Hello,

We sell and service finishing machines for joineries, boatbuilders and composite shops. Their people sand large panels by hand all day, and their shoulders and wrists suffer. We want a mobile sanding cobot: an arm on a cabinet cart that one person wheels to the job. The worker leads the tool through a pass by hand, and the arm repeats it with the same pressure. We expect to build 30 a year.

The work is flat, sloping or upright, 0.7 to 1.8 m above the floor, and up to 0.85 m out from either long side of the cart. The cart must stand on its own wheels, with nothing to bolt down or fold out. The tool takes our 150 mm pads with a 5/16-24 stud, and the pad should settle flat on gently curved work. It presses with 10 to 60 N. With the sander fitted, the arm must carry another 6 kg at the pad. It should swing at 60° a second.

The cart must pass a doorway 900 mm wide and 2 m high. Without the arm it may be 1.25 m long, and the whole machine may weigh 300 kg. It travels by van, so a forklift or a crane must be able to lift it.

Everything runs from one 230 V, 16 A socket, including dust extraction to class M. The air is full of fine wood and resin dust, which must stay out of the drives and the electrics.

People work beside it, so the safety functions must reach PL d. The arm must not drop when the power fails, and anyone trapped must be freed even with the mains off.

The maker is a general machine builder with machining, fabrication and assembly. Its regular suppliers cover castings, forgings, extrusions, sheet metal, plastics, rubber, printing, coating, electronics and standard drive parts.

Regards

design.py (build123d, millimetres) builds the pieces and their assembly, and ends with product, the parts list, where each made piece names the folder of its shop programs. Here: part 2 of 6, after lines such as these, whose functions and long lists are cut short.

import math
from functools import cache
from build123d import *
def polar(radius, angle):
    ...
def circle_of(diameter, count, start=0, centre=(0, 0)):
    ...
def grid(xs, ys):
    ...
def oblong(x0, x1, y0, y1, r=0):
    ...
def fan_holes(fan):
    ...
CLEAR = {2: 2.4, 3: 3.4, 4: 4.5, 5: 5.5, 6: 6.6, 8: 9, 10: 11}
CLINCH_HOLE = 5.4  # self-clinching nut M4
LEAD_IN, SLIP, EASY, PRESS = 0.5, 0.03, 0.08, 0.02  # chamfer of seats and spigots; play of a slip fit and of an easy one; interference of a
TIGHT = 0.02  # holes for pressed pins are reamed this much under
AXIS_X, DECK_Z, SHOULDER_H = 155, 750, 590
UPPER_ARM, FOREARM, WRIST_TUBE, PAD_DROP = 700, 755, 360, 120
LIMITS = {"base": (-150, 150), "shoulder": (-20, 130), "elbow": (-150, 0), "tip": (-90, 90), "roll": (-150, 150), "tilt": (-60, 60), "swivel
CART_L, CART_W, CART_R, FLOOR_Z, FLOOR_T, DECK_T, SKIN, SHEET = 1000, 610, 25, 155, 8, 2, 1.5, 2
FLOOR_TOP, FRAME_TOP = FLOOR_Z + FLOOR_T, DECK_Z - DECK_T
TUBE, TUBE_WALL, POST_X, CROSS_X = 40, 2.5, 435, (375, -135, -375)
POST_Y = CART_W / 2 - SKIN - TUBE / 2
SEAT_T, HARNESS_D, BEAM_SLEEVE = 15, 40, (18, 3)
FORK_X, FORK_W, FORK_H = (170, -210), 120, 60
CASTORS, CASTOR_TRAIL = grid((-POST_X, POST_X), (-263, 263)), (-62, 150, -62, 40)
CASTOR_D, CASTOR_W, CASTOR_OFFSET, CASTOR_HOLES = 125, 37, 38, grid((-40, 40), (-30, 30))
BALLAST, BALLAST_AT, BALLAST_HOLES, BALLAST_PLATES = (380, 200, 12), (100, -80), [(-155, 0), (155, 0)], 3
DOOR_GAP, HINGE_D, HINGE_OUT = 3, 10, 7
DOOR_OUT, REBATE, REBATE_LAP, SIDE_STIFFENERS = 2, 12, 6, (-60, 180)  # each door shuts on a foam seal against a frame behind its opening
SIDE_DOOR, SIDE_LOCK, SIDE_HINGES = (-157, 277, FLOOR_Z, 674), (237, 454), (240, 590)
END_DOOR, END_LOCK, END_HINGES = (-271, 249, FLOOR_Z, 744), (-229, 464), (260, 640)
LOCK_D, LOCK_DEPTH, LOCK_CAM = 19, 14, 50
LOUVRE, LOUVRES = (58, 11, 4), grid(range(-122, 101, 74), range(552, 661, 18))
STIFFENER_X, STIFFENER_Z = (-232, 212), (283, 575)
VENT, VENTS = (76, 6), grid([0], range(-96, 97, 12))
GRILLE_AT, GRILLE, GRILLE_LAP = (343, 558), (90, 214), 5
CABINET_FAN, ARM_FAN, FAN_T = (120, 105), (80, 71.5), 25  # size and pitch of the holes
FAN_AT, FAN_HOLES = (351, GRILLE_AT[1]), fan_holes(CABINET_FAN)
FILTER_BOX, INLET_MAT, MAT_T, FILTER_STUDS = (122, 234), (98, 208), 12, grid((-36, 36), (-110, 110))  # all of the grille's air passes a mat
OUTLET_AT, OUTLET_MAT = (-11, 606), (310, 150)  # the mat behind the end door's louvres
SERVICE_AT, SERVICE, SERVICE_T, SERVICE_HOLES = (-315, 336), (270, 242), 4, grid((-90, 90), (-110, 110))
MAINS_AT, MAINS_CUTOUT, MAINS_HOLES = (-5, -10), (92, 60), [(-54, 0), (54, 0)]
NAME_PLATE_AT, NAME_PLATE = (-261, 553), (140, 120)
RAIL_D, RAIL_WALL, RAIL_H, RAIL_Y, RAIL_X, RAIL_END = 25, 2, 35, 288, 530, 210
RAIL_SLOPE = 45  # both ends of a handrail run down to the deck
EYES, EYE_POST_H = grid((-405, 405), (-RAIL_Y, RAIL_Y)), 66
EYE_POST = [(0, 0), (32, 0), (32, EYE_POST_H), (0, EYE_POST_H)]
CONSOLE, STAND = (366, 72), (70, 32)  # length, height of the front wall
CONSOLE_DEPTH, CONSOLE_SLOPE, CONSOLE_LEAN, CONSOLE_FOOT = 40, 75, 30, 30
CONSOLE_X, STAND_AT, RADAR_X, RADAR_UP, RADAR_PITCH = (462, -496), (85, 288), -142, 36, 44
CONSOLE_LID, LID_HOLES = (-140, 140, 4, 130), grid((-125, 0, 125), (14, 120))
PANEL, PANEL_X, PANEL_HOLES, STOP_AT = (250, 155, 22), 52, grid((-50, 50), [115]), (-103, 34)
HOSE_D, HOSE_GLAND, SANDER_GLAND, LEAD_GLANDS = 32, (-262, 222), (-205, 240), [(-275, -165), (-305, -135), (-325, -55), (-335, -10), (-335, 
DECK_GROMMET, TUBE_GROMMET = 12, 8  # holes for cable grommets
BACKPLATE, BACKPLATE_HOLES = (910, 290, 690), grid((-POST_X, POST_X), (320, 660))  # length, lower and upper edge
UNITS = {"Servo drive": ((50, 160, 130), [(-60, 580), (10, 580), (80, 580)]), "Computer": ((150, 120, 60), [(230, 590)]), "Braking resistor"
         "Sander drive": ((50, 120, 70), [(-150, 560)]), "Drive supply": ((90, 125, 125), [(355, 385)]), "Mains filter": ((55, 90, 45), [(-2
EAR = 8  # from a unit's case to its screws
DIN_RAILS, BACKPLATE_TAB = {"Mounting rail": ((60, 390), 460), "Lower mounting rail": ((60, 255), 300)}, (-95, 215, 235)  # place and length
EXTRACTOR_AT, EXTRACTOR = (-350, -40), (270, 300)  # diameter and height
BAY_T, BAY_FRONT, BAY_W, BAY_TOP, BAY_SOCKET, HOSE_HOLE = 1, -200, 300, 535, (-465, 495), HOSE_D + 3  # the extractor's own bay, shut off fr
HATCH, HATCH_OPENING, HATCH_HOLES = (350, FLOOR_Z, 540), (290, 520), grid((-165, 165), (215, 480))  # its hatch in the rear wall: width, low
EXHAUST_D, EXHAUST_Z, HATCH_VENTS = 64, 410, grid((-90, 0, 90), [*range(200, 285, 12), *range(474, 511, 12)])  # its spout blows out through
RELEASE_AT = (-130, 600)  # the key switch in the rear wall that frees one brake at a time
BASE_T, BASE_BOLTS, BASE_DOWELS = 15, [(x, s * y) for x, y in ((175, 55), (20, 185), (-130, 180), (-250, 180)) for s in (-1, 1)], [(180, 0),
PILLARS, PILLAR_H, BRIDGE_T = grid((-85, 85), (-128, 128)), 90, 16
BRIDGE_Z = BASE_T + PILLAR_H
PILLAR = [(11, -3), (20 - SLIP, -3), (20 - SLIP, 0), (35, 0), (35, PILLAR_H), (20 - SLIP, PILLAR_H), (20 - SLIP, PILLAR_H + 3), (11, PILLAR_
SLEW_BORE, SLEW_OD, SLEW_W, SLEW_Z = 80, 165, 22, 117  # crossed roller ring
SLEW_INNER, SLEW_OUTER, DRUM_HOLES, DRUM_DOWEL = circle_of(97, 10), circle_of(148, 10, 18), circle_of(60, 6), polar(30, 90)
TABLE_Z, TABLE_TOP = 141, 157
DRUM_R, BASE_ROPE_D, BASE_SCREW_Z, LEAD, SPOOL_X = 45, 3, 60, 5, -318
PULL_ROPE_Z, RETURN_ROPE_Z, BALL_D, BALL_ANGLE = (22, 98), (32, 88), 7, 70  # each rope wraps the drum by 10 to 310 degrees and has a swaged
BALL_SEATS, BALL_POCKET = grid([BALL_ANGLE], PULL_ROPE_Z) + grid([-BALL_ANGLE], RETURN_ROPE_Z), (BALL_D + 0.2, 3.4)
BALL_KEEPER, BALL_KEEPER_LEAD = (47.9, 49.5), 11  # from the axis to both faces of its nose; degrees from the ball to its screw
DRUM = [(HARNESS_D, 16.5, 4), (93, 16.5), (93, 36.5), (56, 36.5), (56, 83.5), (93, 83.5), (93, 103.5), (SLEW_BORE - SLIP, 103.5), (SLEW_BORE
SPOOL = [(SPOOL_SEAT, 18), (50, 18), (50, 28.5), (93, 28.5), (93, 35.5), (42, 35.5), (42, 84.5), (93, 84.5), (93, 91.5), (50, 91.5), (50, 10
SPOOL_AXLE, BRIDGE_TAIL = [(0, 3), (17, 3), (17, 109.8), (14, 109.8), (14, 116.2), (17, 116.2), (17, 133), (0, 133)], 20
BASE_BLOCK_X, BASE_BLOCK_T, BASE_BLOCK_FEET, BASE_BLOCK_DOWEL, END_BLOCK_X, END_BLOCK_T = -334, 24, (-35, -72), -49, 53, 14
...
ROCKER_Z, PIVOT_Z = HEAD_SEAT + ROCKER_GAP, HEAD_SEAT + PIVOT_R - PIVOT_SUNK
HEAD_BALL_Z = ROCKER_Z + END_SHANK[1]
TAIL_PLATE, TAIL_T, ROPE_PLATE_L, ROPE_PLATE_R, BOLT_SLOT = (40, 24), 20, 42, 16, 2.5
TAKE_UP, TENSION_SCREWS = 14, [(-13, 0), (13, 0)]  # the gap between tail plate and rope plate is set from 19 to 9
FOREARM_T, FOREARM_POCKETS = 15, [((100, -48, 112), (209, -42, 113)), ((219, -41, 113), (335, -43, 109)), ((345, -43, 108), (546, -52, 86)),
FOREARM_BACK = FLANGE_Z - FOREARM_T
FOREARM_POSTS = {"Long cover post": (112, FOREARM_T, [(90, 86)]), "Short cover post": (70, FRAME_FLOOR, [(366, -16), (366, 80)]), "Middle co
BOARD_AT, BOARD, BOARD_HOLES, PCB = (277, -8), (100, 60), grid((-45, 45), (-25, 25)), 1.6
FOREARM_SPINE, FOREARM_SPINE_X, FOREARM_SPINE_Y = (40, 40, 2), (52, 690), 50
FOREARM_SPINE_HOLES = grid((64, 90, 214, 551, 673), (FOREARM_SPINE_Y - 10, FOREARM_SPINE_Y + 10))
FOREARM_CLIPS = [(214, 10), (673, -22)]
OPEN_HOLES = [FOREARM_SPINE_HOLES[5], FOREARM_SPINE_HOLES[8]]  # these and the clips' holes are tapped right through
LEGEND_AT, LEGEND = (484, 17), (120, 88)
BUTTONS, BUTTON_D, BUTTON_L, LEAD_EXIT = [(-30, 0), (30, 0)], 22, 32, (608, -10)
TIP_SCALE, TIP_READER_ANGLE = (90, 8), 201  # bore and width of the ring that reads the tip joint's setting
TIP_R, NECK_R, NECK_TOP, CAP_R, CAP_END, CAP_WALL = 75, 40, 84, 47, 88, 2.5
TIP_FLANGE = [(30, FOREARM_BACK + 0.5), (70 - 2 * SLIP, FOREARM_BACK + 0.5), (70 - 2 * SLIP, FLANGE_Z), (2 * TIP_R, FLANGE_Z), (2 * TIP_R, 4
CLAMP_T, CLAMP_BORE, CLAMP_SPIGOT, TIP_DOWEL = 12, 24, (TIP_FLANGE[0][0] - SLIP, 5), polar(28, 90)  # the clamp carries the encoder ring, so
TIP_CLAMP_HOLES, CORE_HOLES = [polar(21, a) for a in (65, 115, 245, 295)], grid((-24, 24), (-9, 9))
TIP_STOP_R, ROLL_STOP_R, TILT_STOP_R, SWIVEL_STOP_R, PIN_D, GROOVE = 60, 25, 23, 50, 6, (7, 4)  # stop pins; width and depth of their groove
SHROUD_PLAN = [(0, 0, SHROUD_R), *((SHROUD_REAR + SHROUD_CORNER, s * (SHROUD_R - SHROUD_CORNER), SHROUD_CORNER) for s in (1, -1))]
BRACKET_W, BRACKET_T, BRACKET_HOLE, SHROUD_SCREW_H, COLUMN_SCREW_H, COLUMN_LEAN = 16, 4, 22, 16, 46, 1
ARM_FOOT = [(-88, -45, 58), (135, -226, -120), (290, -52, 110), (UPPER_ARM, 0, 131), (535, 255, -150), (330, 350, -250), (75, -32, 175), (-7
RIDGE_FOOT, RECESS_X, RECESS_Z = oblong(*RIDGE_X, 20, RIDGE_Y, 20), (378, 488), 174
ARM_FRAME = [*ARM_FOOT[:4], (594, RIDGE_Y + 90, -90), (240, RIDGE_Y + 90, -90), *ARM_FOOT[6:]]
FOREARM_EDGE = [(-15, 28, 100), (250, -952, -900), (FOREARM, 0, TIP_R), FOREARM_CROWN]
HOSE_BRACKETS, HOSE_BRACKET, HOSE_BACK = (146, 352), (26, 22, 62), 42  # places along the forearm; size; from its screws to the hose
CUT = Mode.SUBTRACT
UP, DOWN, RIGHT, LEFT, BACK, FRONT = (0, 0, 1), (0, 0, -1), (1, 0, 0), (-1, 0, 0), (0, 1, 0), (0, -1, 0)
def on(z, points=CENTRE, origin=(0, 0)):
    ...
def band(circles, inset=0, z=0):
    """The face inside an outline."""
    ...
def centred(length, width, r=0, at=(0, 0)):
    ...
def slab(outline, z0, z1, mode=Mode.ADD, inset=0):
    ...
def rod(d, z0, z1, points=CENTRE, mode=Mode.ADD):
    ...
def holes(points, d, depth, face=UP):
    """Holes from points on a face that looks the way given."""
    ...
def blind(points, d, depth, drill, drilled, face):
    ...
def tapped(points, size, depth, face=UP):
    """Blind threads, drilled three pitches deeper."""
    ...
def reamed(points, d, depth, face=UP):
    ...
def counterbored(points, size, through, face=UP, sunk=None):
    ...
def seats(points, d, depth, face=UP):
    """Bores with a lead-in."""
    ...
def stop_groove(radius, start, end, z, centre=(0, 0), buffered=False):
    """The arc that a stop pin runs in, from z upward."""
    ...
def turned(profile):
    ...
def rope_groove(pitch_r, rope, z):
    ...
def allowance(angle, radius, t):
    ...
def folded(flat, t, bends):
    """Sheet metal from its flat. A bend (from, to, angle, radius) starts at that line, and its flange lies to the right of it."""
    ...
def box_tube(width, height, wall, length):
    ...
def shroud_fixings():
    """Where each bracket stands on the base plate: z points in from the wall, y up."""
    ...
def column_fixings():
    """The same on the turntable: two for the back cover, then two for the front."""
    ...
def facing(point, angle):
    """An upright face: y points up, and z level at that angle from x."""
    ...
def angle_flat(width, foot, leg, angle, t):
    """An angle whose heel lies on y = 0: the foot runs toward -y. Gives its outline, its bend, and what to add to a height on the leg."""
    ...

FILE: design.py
def socket_bracket_flat():
    outline, bends, shift = angle_flat(72, BRACKET_HOLE + 8, SOCKETS[-1][1] + 20, 90, BRACKET_T)
    with BuildSketch() as flat:
        add(band(outline))
        with Locations(*((x, -BRACKET_HOLE) for x, _ in SOCKETS[:2])):
            Circle(CLEAR[5] / 2, mode=CUT)
        for (x, up), (size, _) in zip(SOCKETS, CONNECTORS.values()):
            with Locations((x, up + shift)):
                Circle(size / 2 + 0.2, mode=CUT)
    return flat.face(), BRACKET_T, bends


def make_socket_bracket():
    return folded(*socket_bracket_flat())


# ---- Cart
CART_PLAN = centred(CART_L, CART_W, CART_R)
CONSOLES = [facing((CONSOLE_X[0], 0, DECK_Z), 180), facing((CONSOLE_X[1], 0, DECK_Z), 0)]
STANDS = [facing((STAND_AT[0], s * STAND_AT[1], DECK_Z), -s * 90) for s in (-1, 1)]
CONSOLE_FEET, STAND_FEET = (-110, 110), (-18, 18)


def on_deck(places, along):
    return [tuple((place * Pos(x, 0, CONSOLE_FOOT)).position)[:2] for place in places for x in along]


def make_floor():
    with BuildPart() as floor:
        slab(CART_PLAN, 0, FLOOR_T, inset=SKIN)
        holes([p for castor in CASTORS for p in on(FLOOR_T, CASTOR_HOLES, castor)], 8, FLOOR_T)
        holes(on(FLOOR_T, BALLAST_HOLES, BALLAST_AT), 8, FLOOR_T)
    return floor.part


def make_ballast_plate():  # lies opposite the electrics and steadies the cart with the arm out sideways
    with BuildPart() as plate:
        slab(centred(*BALLAST[:2], 10), 0, BALLAST[2])
        holes(on(BALLAST[2], BALLAST_HOLES), CLEAR[8], BALLAST[2])
    return plate.part


def make_fork_pocket():
    with BuildPart() as pocket:
        box_tube(FORK_W, FORK_H, TUBE_WALL, CART_W - 10)
    return pocket.part


POST_L = FRAME_TOP - TUBE - FLOOR_TOP


def make_frame_post():
    with BuildPart() as post:
        box_tube(TUBE, TUBE, TUBE_WALL, POST_L)
    return post.part


def make_long_beam():
    with BuildPart() as beam:
        box_tube(TUBE, TUBE, TUBE_WALL, 2 * POST_X + TUBE)
        holes([(RAIL_Y - POST_Y, TUBE / 2, x) for x, _ in EYES[::2]], BEAM_SLEEVE[0], TUBE, BACK)
    return beam.part


def make_beam_sleeve():  # keeps an eye post's screw from crushing the beam
    across, wall = BEAM_SLEEVE
    with BuildPart() as sleeve:
        rod(across, 0, TUBE)
        holes(on(TUBE), across - 2 * wall, TUBE)
    return sleeve.part


def make_cross_beam():
    with BuildPart() as beam:
        box_tube(TUBE, TUBE, TUBE_WALL, 2 * POST_Y - TUBE)
    return beam.part


def make_arm_seat():
    with BuildPart() as seat:
        slab(oblong(CROSS_X[1] + TUBE / 2 - AXIS_X, CROSS_X[0] - TUBE / 2 - AXIS_X, -205, 205, 5), 0, SEAT_T)
        slab(oblong(-230, 140, -148, 148, 40), 0, SEAT_T, CUT)
        holes(on(SEAT_T, BASE_BOLTS), 10, SEAT_T)
        holes(on(SEAT_T, BASE_DOWELS), 8 - TIGHT, SEAT_T)
    return seat.part


def make_deck():
    with BuildPart() as deck:
        slab(CART_PLAN, 0, DECK_T)
        holes(on(DECK_T, BASE_BOLTS + BASE_DOWELS, (AXIS_X, 0)) + on(DECK_T, EYES), CLEAR[10], DECK_T)
        holes(on(DECK_T, on_deck(CONSOLES, CONSOLE_FEET) + on_deck(STANDS, STAND_FEET)), CLEAR[4], DECK_T)
        holes(on(DECK_T, on_deck(CONSOLES, (-RADAR_X, -PANEL_X)) + on_deck(STANDS, [0])), DECK_GROMMET + 4, DECK_T)
        holes(on(DECK_T, [*LEAD_GLANDS, SANDER_GLAND]), 20.4, DECK_T)
        holes(on(DECK_T, [HOSE_GLAND]), 50.4, DECK_T)
    return deck.part


def side_flat(left, right):
    """A long side with its two round corners; left and right are the returns beyond them."""
    x, radius = CART_L / 2 - CART_R, CART_R - SKIN
    corner = x + allowance(90, radius, SKIN)
    return band(oblong(-corner - left, corner + right, FLOOR_Z, FRAME_TOP)), [((x, FLOOR_Z), (x, FRAME_TOP), -90, radius), ((-x, FRAME_TOP), (-x, FLOOR_Z), -90, radius)]


RETURN = CART_W / 2 - CART_R + END_DOOR[0] - DOOR_GAP


def near_skin_flat():
    blank, bends = side_flat(RETURN, RETURN)
    with BuildSketch() as flat:
        add(blank)
        add(band(oblong(SIDE_DOOR[0], SIDE_DOOR[1], 0, SIDE_DOOR[3], 3), -DOOR_GAP), mode=CUT)
        add(band(centred(*GRILLE, GRILLE_LAP + 2, GRILLE_AT), GRILLE_LAP), mode=CUT)
        with Locations(SERVICE_AT):
            RectangleRounded(SERVICE[0] - 50, SERVICE[1] - 50, 30, mode=CUT)
        with Locations(*on(0, SERVICE_HOLES, SERVICE_AT)):
            Circle(CLINCH_HOLE / 2, mode=CUT)
        with Locations(*on(0, FILTER_STUDS, FAN_AT)):
            Circle(2, mode=CUT)  # clinch studs M4
    return flat.face(), SKIN, bends


def make_near_skin():
    return folded(*near_skin_flat())


def make_side_grille():
    with BuildPart() as grille:
        with BuildSketch():
            RectangleRounded(*GRILLE, 3)
            with Locations(*VENTS):
                SlotOverall(*VENT, mode=CUT)
        extrude(amount=SKIN)
    return grille.part


def make_filter_frame():
    with BuildPart() as frame:
        slab(centred(*FILTER_BOX, 5), 0, MAT_T)
        slab(centred(*INLET_MAT, 9), 0, MAT_T, CUT)
        holes(on(MAT_T, FILTER_STUDS), CLEAR[4], MAT_T)
    return frame.part


def make_fan_plate():  # a cross keeps the mat off the blades
    size = CABINET_FAN[0]
    with BuildPart() as plate:
        with BuildSketch():
            RectangleRounded(*FILTER_BOX, 5)
            Circle(size / 2 - 5, mode=CUT)
            Rectangle(size - 5, 5)
            Rectangle(5, size - 5)
        extrude(amount=SKIN)
        holes(on(SKIN, FILTER_STUDS), CLEAR[4], SKIN)
        holes(on(SKIN, FAN_HOLES), 4, SKIN)
    return plate.part


def far_skin_flat():
    blank, bends = side_flat(CART_W / 2 - CART_R - END_DOOR[1] - DOOR_GAP, RETURN)
    return blank, SKIN, bends


def make_far_skin():
    return folded(*far_skin_flat())


def make_rear_skin():  # with the opening for the extractor
    half = CART_W / 2 - CART_R - RETURN
    with BuildPart() as skin:
        slab(oblong(-half, half, FLOOR_Z, FRAME_TOP), 0, SKIN)
        slab(centred(HATCH_OPENING[0], 2 * HATCH_OPENING[1], 5, (-EXTRACTOR_AT[1], 0)), 0, SKIN, CUT)
        holes(on(SKIN, HATCH_HOLES, (-EXTRACTOR_AT[1], 0)), CLINCH_HOLE, SKIN)
        holes(on(SKIN, [RELEASE_AT]), BUTTON_D + 0.5, SKIN)  # IEC 60947-5-1 mounting hole
    return skin.part


def make_rear_hatch():
    width, low, high = HATCH
    with BuildPart() as hatch:
        with BuildSketch():
            add(band(oblong(-width / 2, width / 2, low, high, 5)))
            with Locations(*HATCH_VENTS):
                SlotOverall(*VENT, mode=CUT)
        extrude(amount=SKIN)
        holes(on(SKIN, HATCH_HOLES), CLEAR[4], SKIN)
        holes([(0, EXHAUST_Z, SKIN)], EXHAUST_D + 3, SKIN)
    return hatch.part


def make_bay_side(socket):
    with BuildPart() as side:
        outline = oblong(SKIN - CART_L / 2, BAY_FRONT - BAY_T, FLOOR_TOP, BAY_TOP - BAY_T)
        outline[2] = (BAY_FRONT - 2 * BAY_T, BAY_TOP - 2 * BAY_T, BAY_T)
        slab(outline, 0, BAY_T)
        if socket:
            holes(on(BAY_T, [BAY_SOCKET]), 20.4, BAY_T)
    return side.part


def bay_hood_flat():
    """The roof lies flat, and the front wall folds from it."""
    outline, bends, _ = angle_flat(BAY_W, BAY_FRONT + CART_L / 2 - SKIN, BAY_TOP - FLOOR_TOP, 90, BAY_T)
    with BuildSketch() as flat:
        add(band(outline))
        with Locations((0, EXTRACTOR_AT[0] - BAY_FRONT)):
            Circle(HOSE_HOLE / 2, mode=CUT)
    return flat.face(), BAY_T, bends


def make_bay_hood():
    return folded(*bay_hood_flat())


def make_door_frame(door):
    left, right, _, top = door
    lap = DOOR_GAP + REBATE_LAP
    with BuildPart() as frame:
        slab(oblong(left - lap, right + lap, FLOOR_TOP, min(top + lap, FRAME_TOP)), 0, SKIN)
        slab(oblong(left + REBATE, right - REBATE, 0, top - REBATE, 5), 0, SKIN, CUT)
    return frame.part


def make_side_door():
    with BuildPart() as door:
        slab(oblong(*SIDE_DOOR, 3), 0, SKIN)
        holes(on(SKIN, [SIDE_LOCK]), LOCK_D + 0.2, SKIN)
    return door.part


def make_end_door():
    length, width, height = LOUVRE
    with BuildPart() as hood:
        loft([band(centred(length, width)), band(oblong(height - length / 2, length / 2 - height, -width / 2, 0.01 - width / 2), z=height)], ruled=True)
    with BuildPart() as door:
        slab(oblong(*END_DOOR), 0, SKIN)
        with Locations(*on(SKIN, LOUVRES)):
            add(hood.part)
        with Locations(*on(0, LOUVRES)):
            add(hood.part, mode=CUT)
        holes(on(SKIN, [END_LOCK]), LOCK_D + 0.2, SKIN)
        holes(on(SKIN, grid(STIFFENER_X, STIFFENER_Z)), CLEAR[5], SKIN)
    return door.part


def mat_pocket_flat():
    """A channel with windows; the mat slides in from the side."""
    x, y = OUTLET_MAT[0] / 2, OUTLET_MAT[1] / 2
    edge = y + allowance(90, BAY_T, BAY_T) + MAT_T - BAY_T
    with BuildSketch() as flat:
        RectangleRounded(2 * x, 2 * edge, 1)
        with GridLocations(74, 0, 4, 1):
            RectangleRounded(64, 2 * y - 24, 4, mode=CUT)
    return flat.face(), BAY_T, [((x, y), (-x, y), 90, BAY_T), ((-x, -y), (x, -y), 90, BAY_T)]


def make_mat_pocket():
    return folded(*mat_pocket_flat())


def make_door_stiffener():
    with BuildPart() as bar:
        slab(oblong(STIFFENER_X[0] - 12, STIFFENER_X[1] + 12, -8, 8, 2), 0, 6)
        holes(on(6, grid(STIFFENER_X, [0])), 5, 6)
    return bar.part


def leaf(length, width, corner):
    """A plate with one large round corner."""
    outline = centred(length, width, 4)
    outline[2] = (length / 2 - corner, width / 2 - corner, corner)
    return outline


def make_service_panel():
    with BuildPart() as panel:
        slab(leaf(*SERVICE, 45), 0, SERVICE_T)
        slab(centred(*MAINS_CUTOUT, 2, MAINS_AT), 0, SERVICE_T, CUT)
        holes(on(SERVICE_T, SERVICE_HOLES), CLEAR[4], SERVICE_T)
        holes(on(SERVICE_T, MAINS_HOLES, MAINS_AT), 4, SERVICE_T)
    return panel.part


def make_name_plate():
    with BuildPart() as plate:
        slab(leaf(*NAME_PLATE, 40), 0, 1)
    return plate.part


def unit_holes(height):
    return [(0, -height / 2 - EAR), (0, height / 2 + EAR)]


EARTH_AT, LUG_T = (-220, 520), 0.8
DIN_HOLES = {name: grid((12 - length / 2, length / 2 - 12), [0]) for name, (_, length) in DIN_RAILS.items()}
BACKPLATE_NUTS = [p for size, places in UNITS.values() for place in places for p in on(0, unit_holes(size[1]), place)] + [p for name, (place, _) in DIN_RAILS.items() for p in on(0, DIN_HOLES[name], place)] + on(0, [EARTH_AT])


def make_backplate():
    with BuildPart() as plate:
        slab(oblong(-BACKPLATE[0] / 2, BACKPLATE[0] / 2, *BACKPLATE[1:], 5), 0, SHEET)
        slab(oblong(*BACKPLATE_TAB, BACKPLATE[2], 5), 0, SHEET)
        holes(on(SHEET, BACKPLATE_HOLES), 8, SHEET)
        holes(BACKPLATE_NUTS, CLINCH_HOLE, SHEET, DOWN)
    return plate.part


RAIL_MITRE, RAIL_FOOT_L = math.tan(math.radians(RAIL_SLOPE / 2)), RAIL_H / math.sin(math.radians(RAIL_SLOPE))


def rail_tube(length, start, end):
    """A length of handrail between two cuts, given by their outward normals."""
    with BuildPart() as tube:
        rod(RAIL_D, -RAIL_D, length + RAIL_D)
        rod(RAIL_D - 2 * RAIL_WALL, -RAIL_D, length + RAIL_D, mode=CUT)
        split(bisect_by=Plane((0, 0, 0), z_dir=start), keep=Keep.BOTTOM)
        split(bisect_by=Plane((0, 0, length), z_dir=end), keep=Keep.BOTTOM)
    return tube.part


def make_rail_bar():
    return rail_tube(2 * RAIL_Y, (1, 0, -1), (1, 0, 1))


def make_left_rail():
    return rail_tube(RAIL_X - RAIL_END, (0, -RAIL_MITRE, -1), (-1, 0, 1))


def make_right_rail():
    return rail_tube(RAIL_X - RAIL_END, (0, -RAIL_MITRE, -1), (1, 0, 1))


def make_rail_foot():
    return rail_tube(RAIL_FOOT_L, (1, 0, -math.tan(math.radians(RAIL_SLOPE))), (RAIL_MITRE, 0, 1))


def make_eye_post():
    with BuildPart() as post:
        add(turned(EYE_POST))
        holes(on(EYE_POST_H), 10, EYE_POST_H)
        holes([(20, 0, RAIL_H)], RAIL_D + 0.2, 40, RIGHT)
    return post.part


def console_flat(length, height, feet, radar, outlets):
    """The front wall lies flat; the sloping top, the foot and both ends fold up from it."""
    t, half = SHEET, length / 2 - 2 * SHEET
    square, lean = allowance(90, t, t), allowance(CONSOLE_LEAN, t, t)
    foot, end = 4 * t - square, half + square - 2 * t  # where depth 0 would lie on the foot and on an end
    rise = (CONSOLE_DEPTH - t) / math.tan(math.radians(CONSOLE_LEAN))
    right = [(half - t, foot - CONSOLE_DEPTH + 1), (half - t, 3 * t), (end + 2 * t, 3 * t), (end + 2 * t, 0), (end + CONSOLE_DEPTH, 0), (end + CONSOLE_DEPTH, height + rise), (end + 2 * t, height + 2 * t),
             (end + 2 * t, height - t), (half, height - t), (half, height + lean + CONSOLE_SLOPE)]
    with BuildSketch() as flat:
        Polygon(*right, *((-x, y) for x, y in right[::-1]), align=None)
        with Locations(*grid(feet, [foot - CONSOLE_FOOT]), *grid((-radar - RADAR_PITCH / 2, -radar + RADAR_PITCH / 2), [height + lean + RADAR_UP])):
            Circle(CLINCH_HOLE / 2, mode=CUT)
        with Locations(*grid([-x for x in outlets], (foot - CONSOLE_FOOT, height + lean + RADAR_UP))):
            Circle(DECK_GROMMET / 2, mode=CUT)
    return flat.face(), t, [((half, height), (-half, height), CONSOLE_LEAN, t), ((t - half, 2 * t), (half - t, 2 * t), 90, t), ((half, 3 * t), (half, height - t), 90, t), ((-half, height - t), (-half, 3 * t), 90, t)]


CONSOLE_FORM, STAND_FORM = (*CONSOLE, CONSOLE_FEET, RADAR_X, (RADAR_X, PANEL_X)), (*STAND, STAND_FEET, 0, [0])


def make_console():
    return folded(*console_flat(*CONSOLE_FORM))


def make_radar_stand():
    return folded(*console_flat(*STAND_FORM))


def console_back(length, height):
    with BuildPart() as back:
        slab(oblong(-length / 2, length / 2, 0, height + 66, 1), 0, SHEET)
    return back.part


def make_console_back():
    with BuildPart() as back:
        add(console_back(*CONSOLE))
        slab(oblong(*CONSOLE_LID, 28), 0, SHEET, CUT, 22)  # the way to the wiring
        holes(on(SHEET, LID_HOLES), CLINCH_HOLE, SHEET)
    return back.part


def make_console_lid():
    with BuildPart() as lid:
        slab(oblong(*CONSOLE_LID, 3), 0, 1)
        holes(on(1, LID_HOLES), CLEAR[4], 1)
    return lid.part


def make_stand_back():
    return console_back(*STAND)


def cradle_flat():
    outline, bends, _ = angle_flat(PANEL[0] - 20, 135, PANEL[2] + 6, 90, SHEET)
    with BuildSketch() as flat:
        add(band(outline))
        with Locations(*((x, -y) for x, y in PANEL_HOLES)):
            Circle(CLEAR[4] / 2, mode=CUT)
        with Locations((0, -RADAR_UP)):
            Circle(5, mode=CUT)
    return flat.face(), SHEET, bends


def make_panel_cradle():
    return folded(*cradle_flat())


# ---- Base
BASE_FEET = grid([BASE_BLOCK_X + BASE_BLOCK_T / 2], BASE_BLOCK_FEET)
END_FEET, END_DOWELS = (grid([END_BLOCK_X + END_BLOCK_T / 2], [y - DRUM_R for y in row]) for row in (END_BLOCK_FEET, END_BLOCK_DOWELS))
BLOCK_DOWEL = (BASE_BLOCK_X + BASE_BLOCK_T / 2, BASE_BLOCK_DOWEL)
SOCKET_BRACKET = Location((*SOCKET_AT, BASE_T), (0, 0, 90))


def bracket_feet(fixings):
    return [(fixing * Pos(0, 0, BRACKET_HOLE)).position for fixing in fixings]

def make_base_plate():
    with BuildPart() as plate:
        slab(SHROUD_PLAN, 0, BASE_T, inset=5)
        slab(oblong(-270, -125, -64, 145, 15), 5, BASE_T, CUT)  # it also gives a spanner room at the lower rope adjuster
        holes(on(BASE_T, BASE_BOLTS), CLEAR[10], BASE_T)
        holes(on(BASE_T, BASE_DOWELS[:1]), 8 + SLIP, BASE_T)
        with BuildSketch(Plane(Vector(BASE_DOWELS[1]), Vector(BASE_DOWELS[0]) - Vector(BASE_DOWELS[1]), UP)):
            SlotCenterToCenter(DOWEL_SLOT, 8 + SLIP)  # it points at the first dowel, so that the welded seat may shrink
        extrude(amount=BASE_T, mode=CUT)
        holes(on(BASE_T, PILLARS), 10, BASE_T)
        seats(on(BASE_T, PILLARS), 20, 3.5)
        slab([(0, 0, 27), (*DUCT_END, 16)], 0, BASE_T, CUT)  # the harness passes under the drum
        seats(on(BASE_T, [(SPOOL_X, 0)]), 17 + SLIP, BASE_T - SPOOL_AXLE[0][1])
        seats(on(BASE_T, [(SPOOL_X, 0)]), SHIM[1] + 0.1, SHIM_SUNK)
        holes(on(BASE_T, [BLOCK_DOWEL, *END_DOWELS]), PIN_D - TIGHT, BASE_T)
        tapped(on(BASE_T, TRACK_HOLES, (TRACK_X, TRACK_Y)), 3, 8)
        holes(bracket_feet(shroud_fixings()) + [(SOCKET_BRACKET * Pos(x, -BRACKET_HOLE)).position for x, _ in SOCKETS[:2]], 5, BASE_T)
        counterbored(on(0, BASE_FEET), 8, BASE_T, DOWN)
        holes(on(BASE_T, END_FEET), 5, BASE_T)
    return plate.part


def make_spacer(*sizes):  # between the inner rings of a pair of bearings
    return turned(spacer(*sizes))


def spacer(bore, across, length, collar=0):
    """A collar centres it in its housing until the shaft comes."""
    middle = [(across, 3), (collar, 3), (collar, length - 3), (across, length - 3)] if collar else []
    return [(bore + 0.1, 0), (across, 0), *middle, (across, length), (bore + 0.1, length)]


def make_pillar():
    return turned(PILLAR)


def make_bearing_bridge():
    (x0, y0), _, _, (x1, y1) = PILLARS
    with BuildPart() as bridge:
        slab([(x0, y0, 20), (x1, y0, 20), (x1, y1, 20), (x0, y1, 20), (-200, 115, -80), (SPOOL_X, 0, BRIDGE_TAIL), (-200, -115, -80)], 0, BRIDGE_T)
        holes(on(BRIDGE_T), 134, BRIDGE_T)
        seats(on(BRIDGE_T), SLEW_OD + EASY, BRIDGE_Z + BRIDGE_T - SLEW_Z)
        counterbored(on(0, SLEW_OUTER), 5, BRIDGE_T, DOWN)
        holes(on(BRIDGE_T, PILLARS), CLEAR[10], BRIDGE_T)
        seats(on(0, PILLARS), 20, 3.5, DOWN)
        seats(on(BRIDGE_T, [(SPOOL_X, 0)]), 17 + SLIP, BRIDGE_T)
        seats(on(0, [(SPOOL_X, 0)]), SHIM[1] + 0.1, SHIM_SUNK, DOWN)
        for side in (-1, 1):
            slab(centred(26, 16, 6, (side * BUS_DIVE[0], BUS_DIVE[1])), 0, BRIDGE_T, CUT)
        holes([(SPOOL_X - BRIDGE_TAIL, 0, BRIDGE_T / 2)], 6, BRIDGE_TAIL, LEFT)
        holes(on(BRIDGE_T, BASE_BUFFERS), STOP_D - TIGHT, BRIDGE_T)
        tapped([(y, BASE_SCALE_R + x, BRIDGE_T) for x, y in READER_HOLES], 3, 8)
        tapped(on(BRIDGE_T, ROOF_HOLES), 4, 9)
    return bridge.part


def make_drive_roof():
    with BuildPart() as roof:
        slab(oblong(*ROOF, 6), 0, 1)
        holes(on(1), 2 * ROOF_R, 1)
        holes(on(1, ROOF_HOLES), CLEAR[4], 1)
    return roof.part


def ball_pockets(points, depth, face):
    blind(points, BALL_POCKET[0], depth, BALL_POCKET[0], depth, face)


KEEPER_SEATS = [(angle + math.copysign(BALL_KEEPER_LEAD, angle), z) for angle, z in BALL_SEATS]


def make_base_drum():
    rim = DRUM[1][0] / 2
    with BuildPart() as drum:
        add(turned(DRUM))
        for angle, z in BALL_SEATS:
            rope_groove(DRUM_R, BASE_ROPE_D, z)
            ball_pockets([(*polar(rim, angle), z)], BALL_POCKET[1], polar(1, angle))
        for angle, z in KEEPER_SEATS:
            tapped([(*polar(rim, angle), z)], 3, 10, polar(1, angle))
        tapped(on(DRUM[-1][1], DRUM_HOLES), 6, 13)
        reamed(on(DRUM[-1][1], [DRUM_DOWEL]), 5 - TIGHT, 8)
    return drum.part


def make_ball_keeper():
    """Sits on the drum beyond a rope's end; its nose keeps the ball in its pocket."""
    under, top = BALL_KEEPER
    with BuildPart() as keeper:
        slab(oblong(DRUM_R, top, -12, 4, 0.5), -KEEPER_T / 2, KEEPER_T / 2)
        rod(DRUM[1][0], -KEEPER_T / 2, KEEPER_T / 2, mode=CUT)
        slab([(DRUM_R, -20, 0), (under, -20, 0), (under - 2.5, -6.5, 2.5), (DRUM_R - 1, -1, 0)], -KEEPER_T / 2, KEEPER_T / 2, CUT)
        holes([(top, 0, 0)], CLEAR[3], top - DRUM_R, RIGHT)
    return keeper.part


def make_return_spool():
    with BuildPart() as spool:
        add(turned(SPOOL))
        for z in RETURN_ROPE_Z:
            rope_groove(DRUM_R, BASE_ROPE_D, z)
    return spool.part


def make_spool_axle():
    return turned(SPOOL_AXLE)


SCREW_H = BASE_SCREW_Z - BASE_T  # these three stand on the base screw's axis, x outward and y up


def make_thrust_block():
    """Its foot reaches under the spool's rim, so that the screw pushes between its bolts."""
    def foot(y):
        return [(-DRUM_R - y, -SCREW_H, -BASE_BLOCK_T / 2)]

    with BuildPart() as block:
        slab([(-18, -SCREW_H, 0), (41, -SCREW_H, 0), (37, 26, 4), (20, 26, 4), (8, 28, -6), (-18, 18, 4), (-18, -18, 4), (8, -27.5, -5.5), (-18, -33, 0)], -BASE_BLOCK_T, 0)
        holes(on(0), 26, BASE_BLOCK_T)
        seats(on(0), THRUST_BEARING[1], THRUST_SEAT)
        tapped(on(0, PLATE_HOLES["base"] + CAP_HOLES), 5, 11.5)
        holes(foot(BASE_BLOCK_FEET[0]), 8, 13, FRONT)
        tapped(foot(BASE_BLOCK_FEET[1]), 8, 21, FRONT)
        holes(foot(BASE_BLOCK_DOWEL), PIN_D + SLIP, 13, FRONT)
    return block.part


def make_bearing_cap():
    with BuildPart() as cap:
        slab(centred(BEARING_CAP, BEARING_CAP, 4), 0, CAP_T)
        holes(on(CAP_T), 27, CAP_T)
        holes(on(CAP_T, CAP_HOLES), CLEAR[5], CAP_T)
    return cap.part


def make_end_block():
    """Screwed and dowelled from above."""
    half, top = END_BLOCK_FOOT[0], END_BLOCK_FOOT[1] - SCREW_H
    with BuildPart() as block:
        slab([(-half, -SCREW_H, 0), (half, -SCREW_H, 0), (half, top, 0), (24, top + 5, -5), (0, 0, 19), (-24, top + 5, -5), (-half, top, 0)], -END_BLOCK_T, 0)
        holes(on(0), 22, END_BLOCK_T)
        seats(on(0), 26, 10)  # bearing 6000
        for row, d in ((END_BLOCK_FEET, CLEAR[5]), (END_BLOCK_DOWELS, PIN_D + SLIP)):
            holes([(x, -SCREW_H, -END_BLOCK_T / 2) for x in row], d, END_BLOCK_FOOT[1], FRONT)
    return block.part


WING_X, WING_Y, WING_T = -DRUM_R - TRACK_Y, TRACK_H - SCREW_H, 7
PULL_EYES, RETURN_EYES = ([(0, z - BASE_SCREW_Z) for z in heights] for heights in (PULL_ROPE_Z, RETURN_ROPE_Z))


def carriage_blank():
    half = CARRIAGE_T / 2
    with BuildPart() as carriage:
        slab([(0, -38.5, 5), (7, -38.5, 5), (17, WING_Y - 5, -5), (WING_X + 18, WING_Y, 0), (WING_X + 18, WING_Y + WING_T, 0), (24, WING_Y + WING_T + 4.5, -4.5),
              (0, 0, 24), (3, 38.5, 5), (0, 38.5, 5), (-10, 25, -5), (-12, 12, 8), (-16, 0, 8), (-12, -12, 8), (-10, -25, -5)], -half, half)
        for y0, y1 in ((-60, -24), (24, 60)):  # room for the rope adjusters' lock nuts and a spanner on them
            slab(oblong(-30, 26, y0, y1, 9), -half, SPANNER_ROOM - half, CUT)
        seats(on(half), 28, CARRIAGE_T)
        tapped(on(half, NUT_HOLES[SCREW_D]), 5, 12)
        holes(on(half, PULL_EYES), 6, CARRIAGE_T)
        holes([(WING_X + y, WING_Y + WING_T, x) for x, y in RUNNER_HOLES], CLEAR[3], WING_T, BACK)
    return carriage.part


def make_nut_carriage():
    with BuildPart() as carriage:
        add(carriage_blank())
        ball_pockets(on(SPANNER_ROOM - CARRIAGE_T / 2, RETURN_EYES), CARRIAGE_POCKET, DOWN)
        for x, y in PULL_EYES + RETURN_EYES:
            slab([(x, y, CARRIAGE_SLOT / 2), (x - 8, y, CARRIAGE_SLOT / 2)], -CARRIAGE_T / 2, CARRIAGE_T / 2, CUT)
    return carriage.part


def motor_plate(name, outline, flange, angle, opening=0):
    """Slots let the motor slide to tighten the belt."""
    pilot, bolts, _, _, screw, _ = MOTORS[flange]
    centre = MOTOR_AT[name]
    with BuildPart() as plate:
        with BuildSketch():
            add(band(outline))
            if opening:
                Circle(opening / 2, mode=CUT)
            with Locations(*PLATE_HOLES[name]):
                SlotCenterToCenter(2, CLEAR[5], rotation=angle, mode=CUT)
        extrude(amount=MOTOR_PLATE_T)
        holes(on(MOTOR_PLATE_T, [centre]), pilot + 0.5, MOTOR_PLATE_T)
        holes(on(MOTOR_PLATE_T, circle_of(bolts, 4, 45, centre)), screw, MOTOR_PLATE_T)
    return plate.part


def make_base_motor_plate():
    corners, (lower, upper) = centred(64, 64, 6, MOTOR_AT["base"]), PLATE_HOLES["base"]
    return motor_plate("base", [(*lower, 9.5), *corners[1:], (*upper, 9.5)], 60, BASE_MOTOR_ANGLE)


def make_shoulder_motor_plate():
    angle, flange = ACTUATORS["shoulder"][3:]
    corners, (_, lower, outer) = centred(83, flange, 7, MOTOR_AT["shoulder"]), PLATE_HOLES["shoulder"]
    return motor_plate("shoulder", [(0, 0, 39), (*outer, 9), (*lower, 9), (60, corners[1][1] - 14, -7), *corners[1:], (24, 49, -8)], flange, angle, 65)


def make_elbow_motor_plate():
    angle, flange = ACTUATORS["elbow"][3:]
    corners, (_, lower, outer) = centred(64, 64, 6, MOTOR_AT["elbow"]), PLATE_HOLES["elbow"]
    return motor_plate("elbow", [(0, 0, BLOCK_R), (*outer, 10), (*lower, 10), *corners[1:3]], flange, angle, 54)


# ---- Column
TABLE_FEET = grid(UPRIGHT_FEET, [UPRIGHT_T / 2 - FLANGE_Z]), grid((-RIB_X, RIB_X), [y + UPRIGHT_T - FLANGE_Z for y in RIB_FEET])


def make_turntable():
    with BuildPart() as table:
        slab([(0, 0, 104), (152, -38, 17), (147, 54, 17), (RIB_X, 68, 18), (0, 0, 104), (-RIB_X, 68, 18), (-147, 54, 17), (-152, -38, 17)], TABLE_Z, TABLE_TOP)
        rod(SCALE_PILOT[1], DRUM[-1][1], TABLE_Z)
        rod(SCALE_PILOT[0], DRUM[-1][1], TABLE_Z, mode=CUT)
        rod(114, SLEW_Z + SLEW_W, TABLE_Z)
        rod(SLEW_BORE - SLIP, DRUM[-1][1], TABLE_Z)
        seats(on(TABLE_TOP), HARNESS_D, 30)
        counterbored(on(TABLE_TOP, SLEW_INNER), 5, 30, sunk=7)
        counterbored(on(TABLE_TOP, DRUM_HOLES), 6, 30)
        holes(on(TABLE_TOP, [DRUM_DOWEL]), 5 + SLIP, 30)
        counterbored(on(TABLE_Z, TABLE_FEET[0]), 8, 30, DOWN)
        counterbored(on(TABLE_Z, TABLE_FEET[1]), 6, 30, DOWN)
        holes(bracket_feet(column_fixings()), 5, 30)
        holes(on(TABLE_TOP, [(BASE_STOP_R, 0)]), STOP_D - TIGHT, 30)
    return table.part


def shaft_seat(thickness, buffers, clock):
    """The face that a joint shaft's flange is screwed to."""
    seats(on(FLANGE_Z), SHAFT_D, thickness)
    with Locations(Rot(0, 0, clock)):
        holes(on(FLANGE_Z, SHAFT_HOLES), CLEAR[8], thickness)
        holes(on(FLANGE_Z, [SHAFT_DOWEL]), 5 + SLIP, thickness)
    holes(on(FLANGE_Z, buffers), STOP_D - TIGHT, thickness)


def make_upright():
    back, middle = FLANGE_Z - UPRIGHT_T, FLANGE_Z - UPRIGHT_T / 2
    with BuildPart() as upright:
        slab([(-130, -UPRIGHT_H, 0), (130, -UPRIGHT_H, 0), (510, -230, -400), (0, 0, UPRIGHT_R), (-510, -230, -400)], back, FLANGE_Z)
        slab(oblong(-30, 30, UPRIGHT_R - 1, UPRIGHT_R), back, FLANGE_Z, CUT)
        for y0, y1 in ((-400, -260), (-235, -95)):
            slab(oblong(-58, 58, y0, y1, 25), back, FLANGE_Z, CUT)
        shaft_seat(UPRIGHT_T, SHOULDER_BUFFERS, SHAFT_CLOCK["shoulder"])
        tapped(on(FLANGE_Z, COWL_SCREWS), 4, 10)
        tapped(on(back, [COLUMN_CLIP]), 4, 10, DOWN)
        counterbored(on(FLANGE_Z, grid((-RIB_X, RIB_X), RIB_SCREWS), (0, -UPRIGHT_H)), 6, UPRIGHT_T)
        tapped([(x, -UPRIGHT_H, middle) for x in UPRIGHT_FEET], 8, 19, FRONT)
        tapped([(0, UPRIGHT_R - 1, middle)], 8, 16, BACK)
    return upright.part


def make_column_rib():
    with BuildPart() as rib:
        slab([(0, 0, 0), (95, 0, 0), (75, 40, 20), (30, 480, 10), (0, 490, 0)], 0, RIB_T)
        tapped([(x, 0, RIB_T / 2) for x in RIB_FEET], 6, 13, FRONT)
        tapped([(0, y, RIB_T / 2) for y in RIB_SCREWS], 6, 13, LEFT)
    return rib.part


def make_hose_post():
    with BuildPart() as post:
        add(turned(HOSE_POST))
        tapped(on(HOSE_POST[-1][1]), 8, 18)
    return post.part


def make_post_collar():
    return turned(POST_COLLAR)


# ---- Shoulder and elbow
def make_joint_shaft():
    with BuildPart() as shaft:
        add(turned(SHAFT))
        holes(on(FLANGE_Z, SHAFT_HOLES), 8, 12, DOWN)
        holes(on(FLANGE_Z, [SHAFT_DOWEL]), 5 - TIGHT, 12, DOWN)
        with BuildSketch(Plane((SHAFT_D / 2 - KEY_SEAT, 0, PULLEY_Z + PULLEY_L / 2), UP, RIGHT)):
            SlotOverall(KEY[2], KEY[0])
        extrude(amount=KEY[1], mode=CUT)
    return shaft.part


def make_joint_hub():
    start, end, half = HUB_LUG
    with BuildPart() as hub:
        add(turned(HUB))
        with BuildSketch(Plane.XY.offset(HUB_END)):
            Circle(HUB_R + 1)
            add(band(oblong(start, 2 * HUB_R, -half, half)), mode=CUT)
        extrude(amount=LUG_TOP - HUB_END, mode=CUT)
        slab(oblong(end, HUB_R + 1, -HUB_R, HUB_R), ARM_RIM, LUG_TOP, CUT)
        counterbored(on(LUG_TOP, HUB_HOLES), 6, LUG_TOP - ARM_RIM, sunk=LUG_TOP - HUB_END + 6.5)
        tapped([(y, SCALE_R + x, HUB_END) for x, y in READER_HOLES], 3, 8)
    return hub.part


KEYWAY_TOP = SHAFT_D / 2 + 4.4


def make_rope_pulley():
    with BuildPart() as pulley:
        add(turned(PULLEY))
        for z in TWIN:
            rope_groove(ROPE_R, ROPE_D, RIM_W / 2 + z)
        slab(oblong(0, KEYWAY_TOP, -KEY[0] / 2, KEY[0] / 2), 0, PULLEY_L, CUT)
        slab(centred(20, ROPE_BUTTON[1] + 0.1, at=(-NOTCH_R - 10, 0)), 0, PULLEY_L, CUT)
        slab(centred(20, ROPE_R, at=(-KEEPER_SEAT - 10, 0)), 0, PULLEY_L, CUT)
        tapped([(-KEEPER_SEAT, y, RIM_W / 2) for y in KEEPER_HOLES], 4, 11, LEFT)
    return pulley.part


def make_button_keeper():
    """Bridges the notch between the grooves, so that a slack rope's button stays in it."""
    with BuildPart() as keeper:
        slab(oblong(-KEEPER_R, -KEEPER_SEAT, -20, 20, 1), -KEEPER_T / 2, KEEPER_T / 2)
        slab(centred(2 * (NOTCH_R + ROPE_BUTTON[0]), ROPE_BUTTON[1] + 1.5, 2), -KEEPER_T / 2, KEEPER_T / 2, CUT)
        holes([(-KEEPER_R, y, 0) for y in KEEPER_HOLES], CLEAR[4], KEEPER_R - KEEPER_SEAT, LEFT)
    return keeper.part


def make_idler():
    with BuildPart() as idler:
        add(turned(IDLER))
        for z in TWIN:
            rope_groove(ROPE_R, ROPE_D, z)
    return idler.part


def make_elbow_ring():
    with BuildPart() as ring:
        add(turned(ELBOW_RING))
        tapped(on(FRAME_Z, ELBOW_RING_HOLES), 4, 10)
    return ring.part


def make_elbow_guard():
    """Turns with the forearm and shuts the ring's open face, so that no finger meets the stops."""
    with BuildPart() as guard:
        rod(GUARD_D, 0, SHEET)
        holes(on(SHEET), SHAFT[3][0] + 1, SHEET)
        holes(on(SHEET, ELBOW_BUFFERS), BUFFER[0] + 1, SHEET)
        holes(on(SHEET, GUARD_HOLES), CLEAR[4], SHEET)
    return guard.part


# ---- Upper arm
JOINT_CENTRES = [(0, 0), (UPPER_ARM, 0)]
WEDGES = [Pos(HUB_LUG[1], SPINE_Y, ARM_RIM), Location((UPPER_ARM - HUB_LUG[1], SPINE_Y, ARM_RIM), (0, 0, 180))]


def actuator_place(name):
    along, side, plane, _, _ = ACTUATORS[name]
    return Plane((along, side * ROPE_R, plane), (0, -side, 0), (-side, 0, 0)).location


def under_actuators(points):
    return [tuple((actuator_place(name) * Pos(x, 0, z)).position)[:2] for name in ACTUATORS for x, z in points]


def make_arm_frame():
    """Full thickness runs from hub to hub under the spine; the nut blocks stand on pads, and the rest is pocketed."""
    full, pad, corner, rim = ARM_RIM - FRAME_Z, FRAME_PAD - FRAME_Z, 9, 6
    posts = under_actuators(GUIDE_POSTS)
    ribs = [[(0, 0, HUB_R), (*posts[3], 14), (200, SPINE_Y, 20), (105, 40, 14)], [(UPPER_ARM, 0, HUB_R), (*posts[1], 12), (520, SPINE_Y, 20), (604, -48, 12)], centred(UPPER_ARM, SPINE[0], at=(UPPER_ARM / 2, SPINE_Y)),
            *([(*centre, 30), (*pin, 16)] for centre, pin in zip(JOINT_CENTRES, STOP_PINS)), *([(x, y, 9), (x, SPINE_Y, 9)] for x, y in posts[::2]), *([(x, y, 9), (x, 2 * y, 9)] for x, y in ARM_POSTS[:-1])]
    pads = [oblong(257, 335, -200, 0), oblong(362, 455, 0, 200)]
    with BuildPart() as frame:
        slab(ARM_FRAME, FRAME_Z, ARM_RIM)
        for floor, standing in ((FRAME_PAD, ribs), (FRAME_Z + FRAME_FLOOR, ribs + pads)):
            with BuildSketch(Plane.XY.offset(floor)):
                add([band(ARM_FOOT, rim + corner), band(RIDGE_FOOT, rim + corner)])
                add([band(outline, -corner) for outline in standing], mode=CUT)
                offset(amount=corner)
            extrude(amount=full, mode=CUT)
        seats(on(ARM_RIM, JOINT_CENTRES), HUB_D, full)
        holes([p for centre in JOINT_CENTRES for p in on(ARM_RIM, HUB_HOLES, centre)] + on(ARM_RIM, posts), 6, full)
        holes(on(FRAME_PAD, under_actuators(BLOCK_FEET)), CLEAR[8], pad)
        holes(on(FRAME_PAD, under_actuators(BLOCK_DOWELS)), 8 - TIGHT, pad)
        holes(on(ARM_RIM, STOP_PINS), STOP_D - TIGHT, full)
        holes(on(ARM_RIM, grid(SPINE_HOLES, [SPINE_Y])), CLEAR[8], full)
        holes([(wedge * Pos(p)).position for wedge in WEDGES for p in WEDGE_SCREWS], CLEAR[6], full)
        holes(on(ARM_RIM, ARM_POSTS) + on(ARM_RIM, ELBOW_RING_HOLES, JOINT_CENTRES[1]) + on(ARM_RIM, fan_holes(ARM_FAN), ARM_FAN_AT), CLEAR[4], full)
        with BuildSketch(Plane.XY.offset(FRAME_Z)), Locations(*ARM_VENTS):
            SlotOverall(*ARM_VENT)
        extrude(amount=FRAME_FLOOR, mode=CUT)
    return frame.part


SPINE_L, SPINE_STATIONS = SPINE_X[1] - SPINE_X[0], [x - sum(SPINE_X) / 2 for x in SPINE_HOLES]
NUT_BAR_L = SPINE_HOLES[-1] - SPINE_HOLES[0] + 20
WEDGE_SLOPE = math.tan(math.radians(WEDGE_ANGLE))
CLIP_HOLES = [(SPINE[0] / 2, CLIP_Z - ARM_RIM - SPINE[1] / 2, x - UPPER_ARM / 2) for x in SPINE_CLIPS]


def make_arm_spine():
    """A closed section from hub to hub, against the ropes' pull."""
    with BuildPart() as spine:
        box_tube(*SPINE, SPINE_L)
        for end in (-1, 1):
            split(bisect_by=Plane((0, -SPINE[1] / 2, end * SPINE_L / 2), z_dir=(0, WEDGE_SLOPE, end)), keep=Keep.BOTTOM)
        holes([(0, -SPINE[1] / 2, z) for z in SPINE_STATIONS], CLEAR[8], SPINE[2], FRONT)
        holes(CLIP_HOLES, 4, SPINE[2], RIGHT)
    return spine.part


def make_spine_wedge():
    """Drawn down between a hub and the spine's end, so that the ropes' pull passes from metal to metal."""
    width, height, _ = SPINE
    with BuildPart() as wedge:
        with BuildSketch(Plane.XZ):
            Polygon((0, WEDGE_DRAW), *((WEDGE_T + z * WEDGE_SLOPE, z) for z in (WEDGE_DRAW, height)), (0, height), align=None)
        extrude(amount=width / 2, both=True)
        tapped(on(WEDGE_DRAW, WEDGE_SCREWS), 6, 17, DOWN)
    return wedge.part


def make_nut_bar():
    with BuildPart() as bar:
        slab(centred(NUT_BAR, NUT_BAR), -NUT_BAR_L / 2, NUT_BAR_L / 2)
        holes([(0, -NUT_BAR / 2, z) for z in SPINE_STATIONS], 8, NUT_BAR, FRONT)
    return bar.part


def nut_block(name):
    reach = ACTUATORS[name][2] - FRAME_PAD
    with BuildPart() as block:
        slab([(-BLOCK_R, -reach, 0), (BLOCK_R, -reach, 0), (BLOCK_R - 3, BLOCK_R - 3, 3), (0, 0, BLOCK_R)], -BLOCK_T, 0)
        holes(on(0), 56, BLOCK_T)
        seats(on(0), NUT_SEAT, NUT_BEARING[2] + 4)
        seats(on(-BLOCK_T), NUT_SEAT, NUT_BEARING[2], DOWN)
        tapped(on(0, PLATE_HOLES[name]), 5, 11.5)
        tapped([(x, -reach, z) for x, z in BLOCK_FEET], 8, 15, FRONT)
        reamed([(x, -reach, z) for x, z in BLOCK_DOWELS], 8 + SLIP, 10, FRONT)
        if name == "elbow":
            slab(centred(2 * BLOCK_R + 12, 24, 6, (-BLOCK_R, SHOULDER_PLANE - ELBOW_PLANE)), -BLOCK_T, 0, CUT)  # the shoulder's ropes are laid in from the side
    return block.part


def make_shoulder_nut_block():
    return nut_block("shoulder")


def make_elbow_nut_block():
    return nut_block("elbow")


def make_nut_sleeve(name):
    d = ARM_SCREWS[name][0]
    with BuildPart() as sleeve:
        add(turned(SLEEVES[name]))
        if name == "shoulder":
            holes(on(SLEEVE_TOP, NUT_HOLES[d]), BALL_NUTS[d][3], SLEEVE_TOP)
        else:
            tapped(on(SLEEVE_TOP, NUT_HOLES[d]), BALL_NUTS[d][3], 11.5)
    return sleeve.part


HEAD_COVER = Plane.YZ.offset(-HEAD_T / 2 - SHEET).location


def make_crosshead():
    """The rocker, with both ropes in it, drops into its pocket from the side."""
    half, (width, floor) = GUIDE_GAP / 2 - 1, HEAD_POCKET
    with BuildPart() as head:
        extrude(Plane.YZ * band([(-17, HEAD_NOSE + 3, 3), (17, HEAD_NOSE + 3, 3), *oblong(-half, half, -HEAD_BACK - 3, HEAD_BACK, 1)[1:], (1 - half, -HEAD_BACK - 2, 1)]), HEAD_T / 2, both=True)
        with BuildSketch(Plane.YZ.offset(floor)):
            add(band(oblong(-width / 2, width / 2, HEAD_SEAT, -HEAD_BACK, 2.5)))
            with Locations((0, PIVOT_Z + EASY)):
                Circle(PIVOT_R + EASY)
        extrude(amount=-HEAD_T, mode=CUT)
        for y in TWIN:
            extrude(Plane.YZ * band(oblong(y - HEAD_SLOT / 2, y + HEAD_SLOT / 2, HEAD_NOSE, HEAD_SEAT), z=ROPE_SLOT / 2), HEAD_T, dir=LEFT, mode=CUT)
        slab(oblong(HEAD_T / 2 - HEAD_RELIEF[1], HEAD_T / 2, -half, half), HEAD_NOSE, HEAD_NOSE + HEAD_RELIEF[0], CUT)
        holes(on(HEAD_BACK), STUB_D, 2 * HEAD_BACK)
        tapped([(0, half, 0)], 5, 8, BACK)
        tapped([(0, -half, 0)], 5, 8, FRONT)
        tapped([(-HEAD_T / 2, y, z) for y, z in HEAD_COVER_HOLES], 4, 8, LEFT)
    return head.part


def ball_seats(z):
    """Two seats about that height, each with a keyhole that opens to its side."""
    with Locations(*on(z, grid([0], TWIN))):
        Sphere(END_BALL / 2, mode=CUT)
    rod(KEYHOLE, z - 20, z + 20, grid([0], TWIN), CUT)
    for y in TWIN:
        slab([(0, y, ROPE_SLOT / 2), (0, 3 * y, ROPE_SLOT / 2)], z - 20, z + 20, CUT)


def rocker_blank():
    (length, height), floor = ROCKER, HEAD_POCKET[1]
    with BuildPart() as rocker:
        with BuildSketch(Plane.YZ.offset(floor - ROCKER_PLAY)) as profile:
            add(band(oblong(-length / 2, length / 2, ROCKER_Z, ROCKER_Z + height)))
            with Locations((0, PIVOT_Z)):
                Circle(PIVOT_R)
            fillet(profile.vertices().filter_by_position(Axis.Y, ROCKER_Z - 0.1, ROCKER_Z + 0.1), 2.5)
        extrude(amount=2 * ROCKER_PLAY - floor - HEAD_T / 2)
    return rocker.part


def make_rope_rocker():
    """Shares the pull between the two long legs."""
    with BuildPart() as rocker:
        add(rocker_blank())
        ball_seats(HEAD_BALL_Z)
    return rocker.part


def make_rocker_cover():
    with BuildPart() as cover:
        slab([*((y, z, 4.5) for y, z in HEAD_COVER_HOLES[::-1]), (-10, ROCKER_Z + 3, 3), (10, ROCKER_Z + 3, 3)], 0, SHEET)
        holes(on(SHEET, HEAD_COVER_HOLES), CLEAR[4], SHEET)
    return cover.part

def make_tail_plate():
    with BuildPart() as plate:
        slab(centred(*TAIL_PLATE, 3), 0, TAIL_T)
        holes(on(TAIL_T), STUB_D, TAIL_T)
        holes(on(TAIL_T, TENSION_SCREWS), 8, TAIL_T)
    return plate.part


def rope_plate_blank():
    with BuildPart() as plate:
        Cylinder(ROPE_PLATE_R, ROPE_PLATE_L, rotation=(0, 90, 0))
        split(bisect_by=Plane.XY)
    return plate.part


def make_rope_plate():
    """Two bolts draw it toward the tail plate. Its back is round about the balls' middle and rolls under the bolts' flanges, so that the short legs share the pull."""
    with BuildPart() as plate:
        add(rope_plate_blank())
        ball_seats(0)
        with BuildSketch(), Locations(*TENSION_SCREWS):
            SlotCenterToCenter(BOLT_SLOT, CLEAR[8], rotation=90)
        extrude(amount=ROPE_PLATE_R, mode=CUT)
    return plate.part


STROKE = math.radians(LIMITS["elbow"][1] - LIMITS["elbow"][0]) * ROPE_R + 6  # the buffers act before the rollers reach the ends


def make_roller_guide():
    with BuildPart() as guide:
        with BuildSketch():
            add(band([(0, CROSSHEAD_MID - STROKE / 2, 17), (*GUIDE_POSTS[1], 9), (26, GUIDE_END - 5, 5), (-12, GUIDE_END - 5, 5)]))
            with Locations((0, CROSSHEAD_MID)):
                SlotCenterToCenter(STROKE, ROLLER_D + 0.1, rotation=90, mode=CUT)
        extrude(amount=GUIDE_T)
        holes(on(GUIDE_T, GUIDE_POSTS), 6.2, GUIDE_T)
    return guide.part


# ---- Forearm and wrist
def crown_seat(x):
    above = Vector(x, 200)
    point = band(FOREARM_EDGE).closest_points(above)[0]
    return Plane(point + (0, 0, FLANGE_Z - FOREARM_T / 2), (above - point).cross(Vector(UP)), above - point).location


HOSE_SEATS = [crown_seat(x) for x in HOSE_BRACKETS]
HOSE_BRACKET_HOLES = [(-7, 0), (7, 0)]
TIP_READER = Location((FOREARM, 0, FOREARM_BACK), (0, 0, TIP_READER_ANGLE)) * Location((SCALE_R, 0, 0), (180, 0, 0))


def make_forearm_frame():
    with BuildPart() as frame:
        slab(FOREARM_EDGE, FOREARM_BACK, FLANGE_Z)
        r = 10
        for (x0, a, b), (x1, c, d) in FOREARM_POCKETS:
            slab([(x0 + r, a + r, r), (x1 - r, c + r, r), (x1 - r, d - r, r), (x0 + r, b - r, r)], FOREARM_BACK, FLANGE_Z - FRAME_FLOOR, CUT)
        shaft_seat(FOREARM_T, ELBOW_BUFFERS, SHAFT_CLOCK["elbow"])
        seats(on(FLANGE_Z, [(FOREARM, 0)]), 70, FOREARM_T)
        stop_groove(TIP_STOP_R, *(180 + end for end in LIMITS["tip"]), FLANGE_Z - GROOVE[1], (FOREARM, 0))
        holes(on(FLANGE_Z, [p for _, _, points in FOREARM_POSTS.values() for p in points]), CLEAR[4], FOREARM_T)
        holes(on(FLANGE_Z, BUTTONS, LEGEND_AT), BUTTON_D + 0.5, FRAME_FLOOR)  # IEC 60947-5-1 mounting hole
        holes(on(FLANGE_Z, BOARD_HOLES, BOARD_AT), 3, FRAME_FLOOR)
        tapped(on(FOREARM_BACK, FOREARM_SPINE_HOLES), 5, 9.5, DOWN)
        holes(on(FLANGE_Z, OPEN_HOLES), 5, FOREARM_T)
        holes(on(FLANGE_Z, FOREARM_CLIPS), 4, FOREARM_T)
        tapped(on(FLANGE_Z, GUARD_HOLES), 4, 8)
        tapped([(TIP_READER * Pos(p)).position for p in READER_HOLES], 3, 7.5, DOWN)
        for seat in HOSE_SEATS:
            tapped([(seat * Pos(*p)).position for p in HOSE_BRACKET_HOLES], 4, 8, seat.z_axis.direction)
    return frame.part


FOREARM_SPINE_L = FOREARM_SPINE_X[1] - FOREARM_SPINE_X[0]


def forearm_spine_holes():
    """(point, face, diameter, depth): the screws' holes, the key's holes over them, and the way for a cover post."""
    _, height, wall = FOREARM_SPINE
    rows = [(FOREARM_SPINE_HOLES, BACK, CLEAR[5], wall), (FOREARM_SPINE_HOLES, FRONT, 10, wall), (FOREARM_POSTS["Middle cover post"][2][1:], BACK, 16, height)]
    return [((y - FOREARM_SPINE_Y, face[1] * height / 2, x - sum(FOREARM_SPINE_X) / 2), face, d, depth) for points, face, d, depth in rows for x, y in points]


def make_forearm_spine():  # carries side loads and twist
    with BuildPart() as spine:
        box_tube(*FOREARM_SPINE, FOREARM_SPINE_L)
        for point, face, d, depth in forearm_spine_holes():
            holes([point], d, depth, face)
    return spine.part


def make_legend_plate():
    with BuildPart() as plate:
        slab(centred(*LEGEND, 8), 0, 1)
        holes(on(1, BUTTONS), BUTTON_D + 0.5, 1)
    return plate.part


def make_hose_bracket():
    width, height, length = HOSE_BRACKET
    with BuildPart() as bracket:
        slab(oblong(-width / 2, width / 2, -7, length - 7, 4), 0, height)
        counterbored(on(height, HOSE_BRACKET_HOLES), 4, height, sunk=9)
        holes(on(height, [(0, HOSE_BACK)]), 8, height)
    return bracket.part


def make_tip_flange():
    back = TIP_FLANGE[0][1]
    with BuildPart() as flange:
        add(turned(TIP_FLANGE))
        counterbored(on(back, CORE_HOLES), 5, NECK_TOP - back, DOWN, NECK_TOP - back - 30)
        tapped(on(back, TIP_CLAMP_HOLES), 6, 15, DOWN)
        reamed(on(back, [TIP_DOWEL]), 5 - TIGHT, 10.5, DOWN)
        holes(on(FLANGE_Z, [(-TIP_STOP_R, 0)]), PIN_D - TIGHT, 10, DOWN)
    return flange.part
